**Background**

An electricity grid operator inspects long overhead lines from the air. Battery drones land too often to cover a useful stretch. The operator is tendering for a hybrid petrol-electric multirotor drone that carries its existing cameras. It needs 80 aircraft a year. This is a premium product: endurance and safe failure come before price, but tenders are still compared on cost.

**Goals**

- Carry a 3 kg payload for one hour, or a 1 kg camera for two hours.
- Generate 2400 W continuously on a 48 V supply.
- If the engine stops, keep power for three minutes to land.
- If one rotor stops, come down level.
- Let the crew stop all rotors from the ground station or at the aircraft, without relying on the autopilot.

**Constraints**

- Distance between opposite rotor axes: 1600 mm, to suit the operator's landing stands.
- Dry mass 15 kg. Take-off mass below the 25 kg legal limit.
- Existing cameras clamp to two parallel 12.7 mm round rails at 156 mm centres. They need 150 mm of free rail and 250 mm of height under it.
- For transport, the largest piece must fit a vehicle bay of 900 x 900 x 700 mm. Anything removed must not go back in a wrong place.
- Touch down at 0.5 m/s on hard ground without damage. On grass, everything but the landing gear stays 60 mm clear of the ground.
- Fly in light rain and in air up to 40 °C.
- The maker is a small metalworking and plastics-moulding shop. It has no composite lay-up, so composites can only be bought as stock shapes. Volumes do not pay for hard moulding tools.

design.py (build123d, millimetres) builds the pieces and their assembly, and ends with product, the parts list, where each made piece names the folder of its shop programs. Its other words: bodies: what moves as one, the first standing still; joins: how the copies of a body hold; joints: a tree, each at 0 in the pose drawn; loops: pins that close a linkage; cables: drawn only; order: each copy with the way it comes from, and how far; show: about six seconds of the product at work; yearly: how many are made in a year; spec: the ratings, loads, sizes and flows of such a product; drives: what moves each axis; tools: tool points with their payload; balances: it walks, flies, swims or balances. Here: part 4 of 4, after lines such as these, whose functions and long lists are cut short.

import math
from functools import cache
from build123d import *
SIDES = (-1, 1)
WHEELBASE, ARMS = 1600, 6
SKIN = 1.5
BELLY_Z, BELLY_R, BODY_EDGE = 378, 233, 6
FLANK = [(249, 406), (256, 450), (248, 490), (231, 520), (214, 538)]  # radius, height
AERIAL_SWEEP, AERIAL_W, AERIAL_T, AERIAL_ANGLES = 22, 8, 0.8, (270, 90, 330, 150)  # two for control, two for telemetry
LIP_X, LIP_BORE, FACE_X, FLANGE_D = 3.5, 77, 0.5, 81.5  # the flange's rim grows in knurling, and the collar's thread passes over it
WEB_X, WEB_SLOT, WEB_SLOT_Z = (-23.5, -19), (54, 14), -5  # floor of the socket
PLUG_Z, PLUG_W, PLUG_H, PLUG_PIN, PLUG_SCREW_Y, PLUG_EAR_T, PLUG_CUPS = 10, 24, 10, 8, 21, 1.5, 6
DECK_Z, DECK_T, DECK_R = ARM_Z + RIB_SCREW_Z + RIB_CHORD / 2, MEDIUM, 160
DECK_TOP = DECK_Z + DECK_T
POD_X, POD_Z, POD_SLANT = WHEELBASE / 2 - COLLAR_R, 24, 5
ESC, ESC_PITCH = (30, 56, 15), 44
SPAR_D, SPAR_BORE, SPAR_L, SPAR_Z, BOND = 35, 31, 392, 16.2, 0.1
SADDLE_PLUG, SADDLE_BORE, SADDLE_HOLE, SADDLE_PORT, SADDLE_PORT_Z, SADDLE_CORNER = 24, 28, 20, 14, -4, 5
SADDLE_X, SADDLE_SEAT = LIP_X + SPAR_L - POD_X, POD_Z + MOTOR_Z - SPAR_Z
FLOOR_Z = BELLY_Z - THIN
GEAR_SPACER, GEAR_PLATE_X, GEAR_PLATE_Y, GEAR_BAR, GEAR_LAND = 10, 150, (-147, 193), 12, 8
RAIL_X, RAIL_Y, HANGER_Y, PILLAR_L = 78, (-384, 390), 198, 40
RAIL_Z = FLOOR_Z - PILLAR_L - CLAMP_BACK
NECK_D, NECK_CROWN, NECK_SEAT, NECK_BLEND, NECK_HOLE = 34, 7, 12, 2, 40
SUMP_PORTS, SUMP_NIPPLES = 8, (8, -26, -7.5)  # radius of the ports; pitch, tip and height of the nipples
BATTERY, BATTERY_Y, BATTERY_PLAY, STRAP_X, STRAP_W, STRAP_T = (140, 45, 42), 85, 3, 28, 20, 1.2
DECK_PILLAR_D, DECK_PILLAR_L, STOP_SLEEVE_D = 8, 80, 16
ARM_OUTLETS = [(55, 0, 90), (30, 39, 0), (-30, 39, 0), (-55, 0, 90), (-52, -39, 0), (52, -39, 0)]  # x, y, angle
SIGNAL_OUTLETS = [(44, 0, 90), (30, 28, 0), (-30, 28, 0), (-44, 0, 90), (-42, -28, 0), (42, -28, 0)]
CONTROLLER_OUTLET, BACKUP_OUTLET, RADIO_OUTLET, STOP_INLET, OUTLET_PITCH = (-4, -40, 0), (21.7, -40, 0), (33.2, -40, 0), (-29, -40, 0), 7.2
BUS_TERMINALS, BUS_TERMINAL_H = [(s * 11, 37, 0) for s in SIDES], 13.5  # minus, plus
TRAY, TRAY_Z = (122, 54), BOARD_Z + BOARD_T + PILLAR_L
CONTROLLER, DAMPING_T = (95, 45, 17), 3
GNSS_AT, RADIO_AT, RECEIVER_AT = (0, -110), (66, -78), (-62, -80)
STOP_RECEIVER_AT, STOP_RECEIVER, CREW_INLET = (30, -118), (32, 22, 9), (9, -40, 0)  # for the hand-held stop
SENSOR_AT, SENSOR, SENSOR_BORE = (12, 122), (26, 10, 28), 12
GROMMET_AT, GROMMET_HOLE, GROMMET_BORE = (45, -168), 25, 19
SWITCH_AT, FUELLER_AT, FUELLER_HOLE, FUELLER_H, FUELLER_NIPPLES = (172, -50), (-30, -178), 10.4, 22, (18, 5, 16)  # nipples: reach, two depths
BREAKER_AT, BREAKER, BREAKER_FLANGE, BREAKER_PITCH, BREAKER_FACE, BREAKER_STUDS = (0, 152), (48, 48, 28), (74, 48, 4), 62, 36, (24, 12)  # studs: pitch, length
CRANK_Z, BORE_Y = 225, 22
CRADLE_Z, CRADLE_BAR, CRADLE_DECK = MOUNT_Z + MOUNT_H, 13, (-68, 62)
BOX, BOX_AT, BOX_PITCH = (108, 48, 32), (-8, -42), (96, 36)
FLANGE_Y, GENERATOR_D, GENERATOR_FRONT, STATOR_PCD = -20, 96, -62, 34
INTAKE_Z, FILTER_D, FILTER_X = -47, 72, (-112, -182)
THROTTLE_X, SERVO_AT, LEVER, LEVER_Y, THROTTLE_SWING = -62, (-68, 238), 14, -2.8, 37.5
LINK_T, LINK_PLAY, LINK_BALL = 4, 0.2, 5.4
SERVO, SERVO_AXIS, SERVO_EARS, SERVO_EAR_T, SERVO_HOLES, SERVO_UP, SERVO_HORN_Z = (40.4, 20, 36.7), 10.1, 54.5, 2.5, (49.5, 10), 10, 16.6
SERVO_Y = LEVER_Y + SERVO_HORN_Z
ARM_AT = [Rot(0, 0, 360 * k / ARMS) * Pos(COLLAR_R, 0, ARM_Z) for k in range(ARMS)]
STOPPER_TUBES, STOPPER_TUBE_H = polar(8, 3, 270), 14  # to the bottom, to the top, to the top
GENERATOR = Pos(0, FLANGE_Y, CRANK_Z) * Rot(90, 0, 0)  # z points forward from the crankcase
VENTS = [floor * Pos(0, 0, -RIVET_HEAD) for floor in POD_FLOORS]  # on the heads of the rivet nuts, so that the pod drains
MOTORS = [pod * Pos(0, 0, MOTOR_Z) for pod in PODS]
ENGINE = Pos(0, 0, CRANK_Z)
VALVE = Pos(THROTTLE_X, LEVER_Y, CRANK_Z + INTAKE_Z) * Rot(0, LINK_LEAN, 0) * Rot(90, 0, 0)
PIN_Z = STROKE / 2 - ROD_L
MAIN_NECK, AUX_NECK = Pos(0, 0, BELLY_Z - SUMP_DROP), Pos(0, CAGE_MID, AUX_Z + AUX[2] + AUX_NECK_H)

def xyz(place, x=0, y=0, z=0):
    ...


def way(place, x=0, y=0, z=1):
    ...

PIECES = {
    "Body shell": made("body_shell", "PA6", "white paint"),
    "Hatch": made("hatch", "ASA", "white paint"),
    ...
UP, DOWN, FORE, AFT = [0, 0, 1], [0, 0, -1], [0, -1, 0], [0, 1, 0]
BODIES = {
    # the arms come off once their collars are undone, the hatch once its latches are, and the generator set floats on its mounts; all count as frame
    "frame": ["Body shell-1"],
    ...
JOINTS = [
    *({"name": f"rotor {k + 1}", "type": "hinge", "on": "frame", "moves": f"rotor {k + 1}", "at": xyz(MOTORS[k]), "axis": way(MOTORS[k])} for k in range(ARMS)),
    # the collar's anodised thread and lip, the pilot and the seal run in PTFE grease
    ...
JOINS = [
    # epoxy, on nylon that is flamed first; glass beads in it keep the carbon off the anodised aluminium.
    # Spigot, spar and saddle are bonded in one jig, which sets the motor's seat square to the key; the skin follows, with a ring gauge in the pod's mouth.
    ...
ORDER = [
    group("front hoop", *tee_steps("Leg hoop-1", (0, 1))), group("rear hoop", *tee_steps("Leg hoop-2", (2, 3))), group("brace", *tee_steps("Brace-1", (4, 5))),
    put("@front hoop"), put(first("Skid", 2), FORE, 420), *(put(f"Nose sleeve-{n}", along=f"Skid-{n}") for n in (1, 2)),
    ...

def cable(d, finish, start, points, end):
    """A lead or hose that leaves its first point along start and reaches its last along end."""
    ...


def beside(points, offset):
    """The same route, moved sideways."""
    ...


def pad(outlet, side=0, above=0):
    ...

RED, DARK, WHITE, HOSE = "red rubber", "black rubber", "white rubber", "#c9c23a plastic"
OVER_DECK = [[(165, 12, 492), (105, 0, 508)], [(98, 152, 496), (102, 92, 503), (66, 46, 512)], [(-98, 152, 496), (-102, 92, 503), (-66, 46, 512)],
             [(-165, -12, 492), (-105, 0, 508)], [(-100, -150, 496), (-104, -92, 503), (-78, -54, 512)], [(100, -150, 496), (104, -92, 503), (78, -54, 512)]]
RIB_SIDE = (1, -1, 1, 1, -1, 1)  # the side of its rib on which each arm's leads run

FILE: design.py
def arm_cables(k):
    arm, out, inward, vent = ARM_AT[k], way(ARM_AT[k], 1, 0, 0), way(ARM_AT[k], -1, 0, 0), VENTS[k]
    leads = []
    for side, y, d, finish in ((1, PLUG_PIN, 3.5, RED), (-1, -PLUG_PIN, 3.5, DARK), (0, 0, 2, WHITE)):
        end = pad(ARM_OUTLETS[k], side) if side else pad(SIGNAL_OUTLETS[k])
        stub = [xyz(arm, WEB_X[1] - PLUG_CUPS, y, PLUG_Z), xyz(arm, -50, y / 2 + 7 * RIB_SIDE[k], -2), *(xyz(arm, x, y / 2 + 14 * RIB_SIDE[k], z) for x, z in ((-80, -6), (-135, 18)))]
        leads.append(cable(d, finish, inward, [*stub, *beside(OVER_DECK[k], -y / 2), end], DOWN))
        spar = [xyz(arm, x, y / 2, z) for x, z in ((45, SPAR_Z), (340, SPAR_Z), (POD_X + SADDLE_X, SPAR_Z + SADDLE_PORT_Z))]
        leads.append(cable(d, finish, out, [xyz(arm, FACE_X + PLUG_CUPS, y, PLUG_Z), *spar, xyz(vent, -ESC[0] / 2, y, ESC[2] - 4)], out))
    return leads + [cable(2.5, DARK, way(vent), [xyz(vent, x, ESC[1] / 2 - 2, ESC[2]), xyz(MOTORS[k], x, 27, 10)], UP) for x in (-4, 0, 4)]


def through_floor(x, y, *heights):
    return [(GROMMET_AT[0] + x, GROMMET_AT[1] + y, z) for z in heights]


def on_ring(r, z, *angles):
    return [xyz(Rot(0, 0, angle), r, 0, z) for angle in angles]


def aerial_lead(k, start, way_out, *points):
    return cable(1.8, DARK, way_out, [start, *points, *on_ring(max(FLANK)[0] - SKIN - AERIAL_T, max(FLANK)[1], AERIAL_ANGLES[k])], way(Rot(0, 0, AERIAL_ANGLES[k]), 1, 0, -1))


BOX_FRONT, BOX_Z = BOX_AT[1] - BOX[1] / 2, CRADLE_Z - BOX[2] / 2
CONTROLLER_FRONT, CONTROLLER_Z = -CONTROLLER[1] / 2, TRAY_Z + 13
RETURN_TIP, FEED_TIP, VENT_TIP = (xyz(MAIN_NECK, s * SUMP_NIPPLES[0], *SUMP_NIPPLES[1:]) for s in (-1, 0, 1))
AUX_FEED, HOSE_Z = xyz(AUX_NECK, *STOPPER_TUBES[0], STOPPER_TUBE_H), FLOOR_Z - GEAR_SPACER / 2
FUELLER_TIPS = [(FUELLER_AT[0], FUELLER_AT[1] + FUELLER_NIPPLES[0], FLOOR_Z - depth) for depth in FUELLER_NIPPLES[1:]]
NIPPLES = [xyz(ENGINE, -84, BORE_Y - 27, INTAKE_Z + z) for z in (0, -12)]
LUGS = [pad(terminal, above=BUS_TERMINAL_H) for terminal in BUS_TERMINALS]

# 48 V bus, 50 A: generator -> three phases -> control box (rectifier, capacitor; its crowbar shorts the phases above 55 V) -> twisted 10 AWG pair
#   -> ring lugs on the board's two 250 A M6 terminals.
# 44.4 V battery, 142 A peak beside the generator and 140 A alone, to which the flight controller then holds the motors: two packs in series through the current sensor and the 150 A breaker -> 8 AWG pair
#   with AS150 anti-spark plugs, which are mated last -> ring lugs on the same terminals. It stays on the bus if the engine stops.
#   The motors are sensorless and have no brake.
# Stop: all six signals pass a gate on the board, which the flight controller has no part in. The kill switch shuts the gate with one pole and grounds the magneto
#   with the other. The receiver's switched output shuts it from the ground, so that no one goes under live rotors; it holds its state if the link is lost.
#   The hand-held stop shuts it through a receiver of its own, for crew at the aircraft; this, too, holds its state if the link is lost.
#   Each signal is pulled down on both sides of the gate, so it rests low while the flight controller starts and while the gate is shut.
# 5 V, 0.8 A, twice, from two converters with a fuse each: the flight controller's two inputs, and through it GNSS receiver, current sensor
#   and level probe, whose readings warn of low fuel and of a draining battery. 12 V, 0.33 A, from a third: telemetry radio.
# 5 V, 0.1 A, from a fourth: control receiver and stop receiver, over their leads to the gate.
#   Plugs with unlike pins are unlike: 2-way XH for the rotors' signals, 3-way for the second 5 V, 5-way for the stop, 4-way for the hand-held stop, 10-way in two rows at 2 mm pitch for the flight controller, VH for 12 V.
# Control box: starts the engine through the generator, gives the throttle servo 5 V and its pulses, reads cylinder heat over a sleeved lead, and grounds the magneto
#   on a command over its data lead or when the kill switch closes.
# Fuel: breather -> auxiliary tank -> roof of the main tank, which is shut -> its sump -> fuelling valve -> carburettor, whose pump draws it all and whose primer
#   returns to the main tank. Filling runs the other way: the main tank overflows into the auxiliary one. No hose or joint lies inside the body.
# Leads end in XT60, AS150, JST and bullet plugs or in ring lugs, and hoses under wire clips; each is drawn to its terminal without them, and pairs untwisted
# Leads and hoses are tied to ribs, pillars and gear plate, with slack across the engine's mounts; the ties are left out
# Once clear of the gap over the gear plate, the hoses to carburettor and auxiliary tank wear fire sleeve, 9 outside, which is left out, too
CABLES = [
    *(lead for k in range(ARMS) for lead in arm_cables(k)),
    *(cable(3.5, DARK, UP, [xyz(GENERATOR, x, math.sqrt(22**2 - x**2), 2.5), (x, FLANGE_Y - 2.5, CRADLE_Z - BOX[2])], UP) for x in (-4.5, 0, 4.5)),
    *(cable(5, finish, FORE, [(30 + 3 * s, BOX_FRONT, BOX_Z), (38 + 3 * s, -125, 302), *through_floor(2.6 * s, 3.5, 350, 395),
                              *beside([(80, -143, 432), (132, -84, 460), (126, -52, 516), (92, 24, 534), (52, 53, 534)], -3 * s), (lug[0] + 14, 50, 520 + 4 * -s), lug], DOWN)
      for s, lug, finish in zip(SIDES, LUGS, (DARK, RED))),
    *(cable(6, finish, FORE, [(lug[0], BATTERY_Y - BATTERY[1] / 2, DECK_TOP + z), lug], DOWN) for lug, z, finish in zip(LUGS, (40, 50), (DARK, RED))),
    *(cable(6, finish, AFT, [(s * SENSOR_AT[0], BATTERY_Y + BATTERY[1] / 2, DECK_TOP + z), (s * SENSOR_AT[0], SENSOR_AT[1] + 8, DECK_TOP + z - drop), (s * SENSOR_AT[0], BREAKER_AT[1], DECK_Z - 8),
                             (BREAKER_AT[0] + s * BREAKER_STUDS[0] / 2, BREAKER_AT[1], BELLY_Z + BREAKER[2] + BREAKER_STUDS[1])], DOWN)
      for s, z, drop, finish in ((1, SENSOR[2] / 2 + 1, 0, RED), (-1, 56, 6, DARK))),
    *(cable(d, finish, UP, [pad(outlet), pad(outlet, above=36), (outlet[0], CONTROLLER_FRONT, CONTROLLER_Z)], AFT) for d, finish, outlet in ((4, WHITE, CONTROLLER_OUTLET), (3, RED, BACKUP_OUTLET))),
    cable(3, DARK, DOWN, [(GNSS_AT[0] + 8, GNSS_AT[1] + 16, DECK_TOP + DECK_PILLAR_L), (8, -66, CONTROLLER_Z), (8, CONTROLLER_FRONT, CONTROLLER_Z)], AFT),
    cable(3, DARK, UP, [(RADIO_AT[0] - 8, RADIO_AT[1] + 4, DECK_TOP + 13), (50, -56, CONTROLLER_Z - 8), (42, CONTROLLER_FRONT, CONTROLLER_Z)], AFT),
    cable(3, RED, UP, [(RADIO_AT[0] - 12, RADIO_AT[1] + 14, DECK_TOP + 13), (43, -52, 512), pad(RADIO_OUTLET)], DOWN),
    cable(3, WHITE, UP, [(*RECEIVER_AT, DECK_TOP + 11), (-52, -60, CONTROLLER_Z - 8), (-40, CONTROLLER_FRONT, CONTROLLER_Z)], AFT),
    cable(2, WHITE, UP, [(RECEIVER_AT[0] + 14, RECEIVER_AT[1] + 4, DECK_TOP + 11), (-40, -58, 512), pad(STOP_INLET, -1)], DOWN),
    cable(2, WHITE, UP, [(STOP_RECEIVER_AT[0], STOP_RECEIVER_AT[1] + 4, DECK_TOP + STOP_RECEIVER[2]), (20, -72, 508), pad(CREW_INLET)], DOWN),
    cable(2, DARK, UP, [(SWITCH_AT[0], SWITCH_AT[1] + 2.5, BELLY_Z + 14), (165, -70, 450), (138, -100, 512), (80, -104, 524), (-8, -70, 520), pad(STOP_INLET, 1)], DOWN),
    cable(2, DARK, (1, 0, 0), [(SENSOR_AT[0] + SENSOR[0] / 2, SENSOR_AT[1], DECK_TOP + 20), (80, 116, 520), (96, 70, 542), (72, 20, 546), (CONTROLLER[0] / 2, 10, CONTROLLER_Z)], (-1, 0, 0)),
    aerial_lead(0, (RECEIVER_AT[0] + 10, RECEIVER_AT[1] - 12, DECK_TOP + 6), FORE, (-32, -150, 490)),
    aerial_lead(1, (RECEIVER_AT[0] - 21, RECEIVER_AT[1], DECK_TOP + 6), (-1, 0, 0), *on_ring(190, 502, 200, 160, 120, 96)),
    aerial_lead(2, (RADIO_AT[0] + 16, RADIO_AT[1] - 4, DECK_TOP + 7), (1, 0, 0), (160, -106, 484)),
    aerial_lead(3, (RADIO_AT[0] + 16, RADIO_AT[1] + 12, DECK_TOP + 7), (1, 0, 0), *on_ring(180, 510, 350, 30, 70, 110, 142)),
    cable(3, WHITE, FORE, [(14, BOX_FRONT, BOX_Z), (30, -132, 298), *through_floor(0, -5.5, 350, 400, 460), (38, -135, 520), (32, CONTROLLER_FRONT, CONTROLLER_Z)], AFT),
    cable(2, DARK, (1, 0, 0), [xyz(MAIN_NECK, NECK_D / 2 - 3, 0, SUMP_NIPPLES[2]), (30, -30, 364), (34, -100, 368), (36, -122, 361), *through_floor(-5, -2, 356, 400, 460), (-14, -150, 510),
                               (-24, -80, 534), (-20, CONTROLLER_FRONT, CONTROLLER_Z)], AFT),
    cable(3, DARK, UP, [(SWITCH_AT[0], SWITCH_AT[1] - 2.5, BELLY_Z + 14), (160, -80, 416), (125, -120, 416), (84, -150, 414), *through_floor(5, -2, 392, 350), (46, -132, 298), (40, BOX_FRONT, BOX_Z)], AFT),
    cable(3, DARK, (-1, 0, 0), [(SERVO_AT[0] - SERVO[1] / 2, SERVO_Y + 22, SERVO_AT[1]), (-96, 24, 256), (-90, -18, 282), (BOX_AT[0] - BOX[0] / 2, BOX_AT[1] + 8, BOX_Z)], (1, 0, 0)),
    cable(4, DARK, AFT, [(-48, BOX_AT[1] + BOX[1] / 2, BOX_Z), (-46, 40, 298), (-34, 72, 294), xyz(ENGINE, -29, 80, 50.3)], (0.5, 0, -0.87)),
    cable(6, DARK, (-1, 0, 0), [(BOX_AT[0] - BOX[0] / 2, BOX_AT[1] - 10, BOX_Z), (-98, -26, 298), (-98, 40, 302), (-80, 77, 278), (-78, 74, 205), (-68, 62, 156),
                                xyz(ENGINE, -38, 52, -88)], (1, 0, 0)),
    cable(4, DARK, (-1, 0, 0), [xyz(ENGINE, -16, BORE_Y, -138), xyz(ENGINE, -28, BORE_Y + 8, -130), xyz(ENGINE, -26, BORE_Y + 18, -108)], UP),
    cable(5, HOSE, FORE, [FEED_TIP, (-10, -80, HOSE_Z - 1), (FUELLER_AT[0] + 2, -135, HOSE_Z), FUELLER_TIPS[0]], FORE),
    cable(5, HOSE, AFT, [FUELLER_TIPS[1], (-38, -138, 342), (-58, -112, 280), (-82, -45, 195), NIPPLES[0]], AFT),
    cable(5, HOSE, FORE, [RETURN_TIP, (-22, -80, HOSE_Z - 1), (-43, -130, HOSE_Z), (-46, -155, HOSE_Z - 0.5), (-50, -168, 345), (-68, -120, 275), (-86, -50, 185), NIPPLES[1]], AFT),
    cable(5, HOSE, FORE, [VENT_TIP, (4, -80, HOSE_Z - 1), (-4, -140, HOSE_Z), (-8, -200, 366), (-4, -268, 358), AUX_FEED], DOWN),
]


def running(turns, crank, throttle, seconds):
    return {"move": {**{f"rotor {k + 1}": 360 * turns * (-1) ** k for k in range(ARMS)}, "crank": -360 * crank, "throttle": throttle}, "seconds": seconds, "steady": True}


product = {
    "name": "Hybrid gasoline-electric hexacopter, 1600 mm",
    "yearly": 80,
    "pieces": PIECES,
    "bodies": BODIES,
    "joins": JOINS,
    "joints": JOINTS,
    "loops": [{"between": ["rod", "piston"], "at": xyz(ENGINE, 0, BORE_Y, PIN_Z), "axis": AFT},
              {"between": ["link", "valve"], "at": xyz(VALVE, -LEVER, 0, LINK_T / 2), "axis": AFT}],
    "drives": [
        *({"joint": f"rotor {n}", "by": [f"Motor stator-{n}", f"Motor bell-{n}"], "rated": 1.8, "peak": 2.9, "speed": 22200, "brake": False} for n in range(1, ARMS + 1)),
        # the generator turns the crank only to start it; after that the piston drives it, and these are the generator's ratings as a load
        {"joint": "crank", "by": ["Generator stator-1", "Generator rotor-1"], "rated": 2.1, "peak": 2.5, "speed": 78000, "brake": False},
        {"joint": "throttle", "by": ["Servo case-1", "Servo horn-1"], "rated": 0.13, "peak": 0.4, "speed": 400, "brake": False},
    ],
    # the payload hangs from both rails, wherever it trims the aircraft
    "tools": [{"on": "Rail-1", "at": [-RAIL_X, 300, RAIL_Z], "payload_kg": 3}],
    "balances": True,
    "cables": CABLES,
    "order": ORDER,
    "show": [running(0, 2, -30, 1), running(1, 6, 0, 1.5), running(4, 14, 30, 2), running(6, 20, 5, 1.5)],
    "spec": {"grams": 15000,
             "volts": 48, "watts": 2400,
             "loads": [{"on": "Motor base-1", "newtons": 82, "way": UP, "at": xyz(MOTORS[0])},  # one rotor at full thrust
                       {"on": "Rail-1", "newtons": 30, "way": DOWN, "at": [-RAIL_X, 300, RAIL_Z]}]},
}
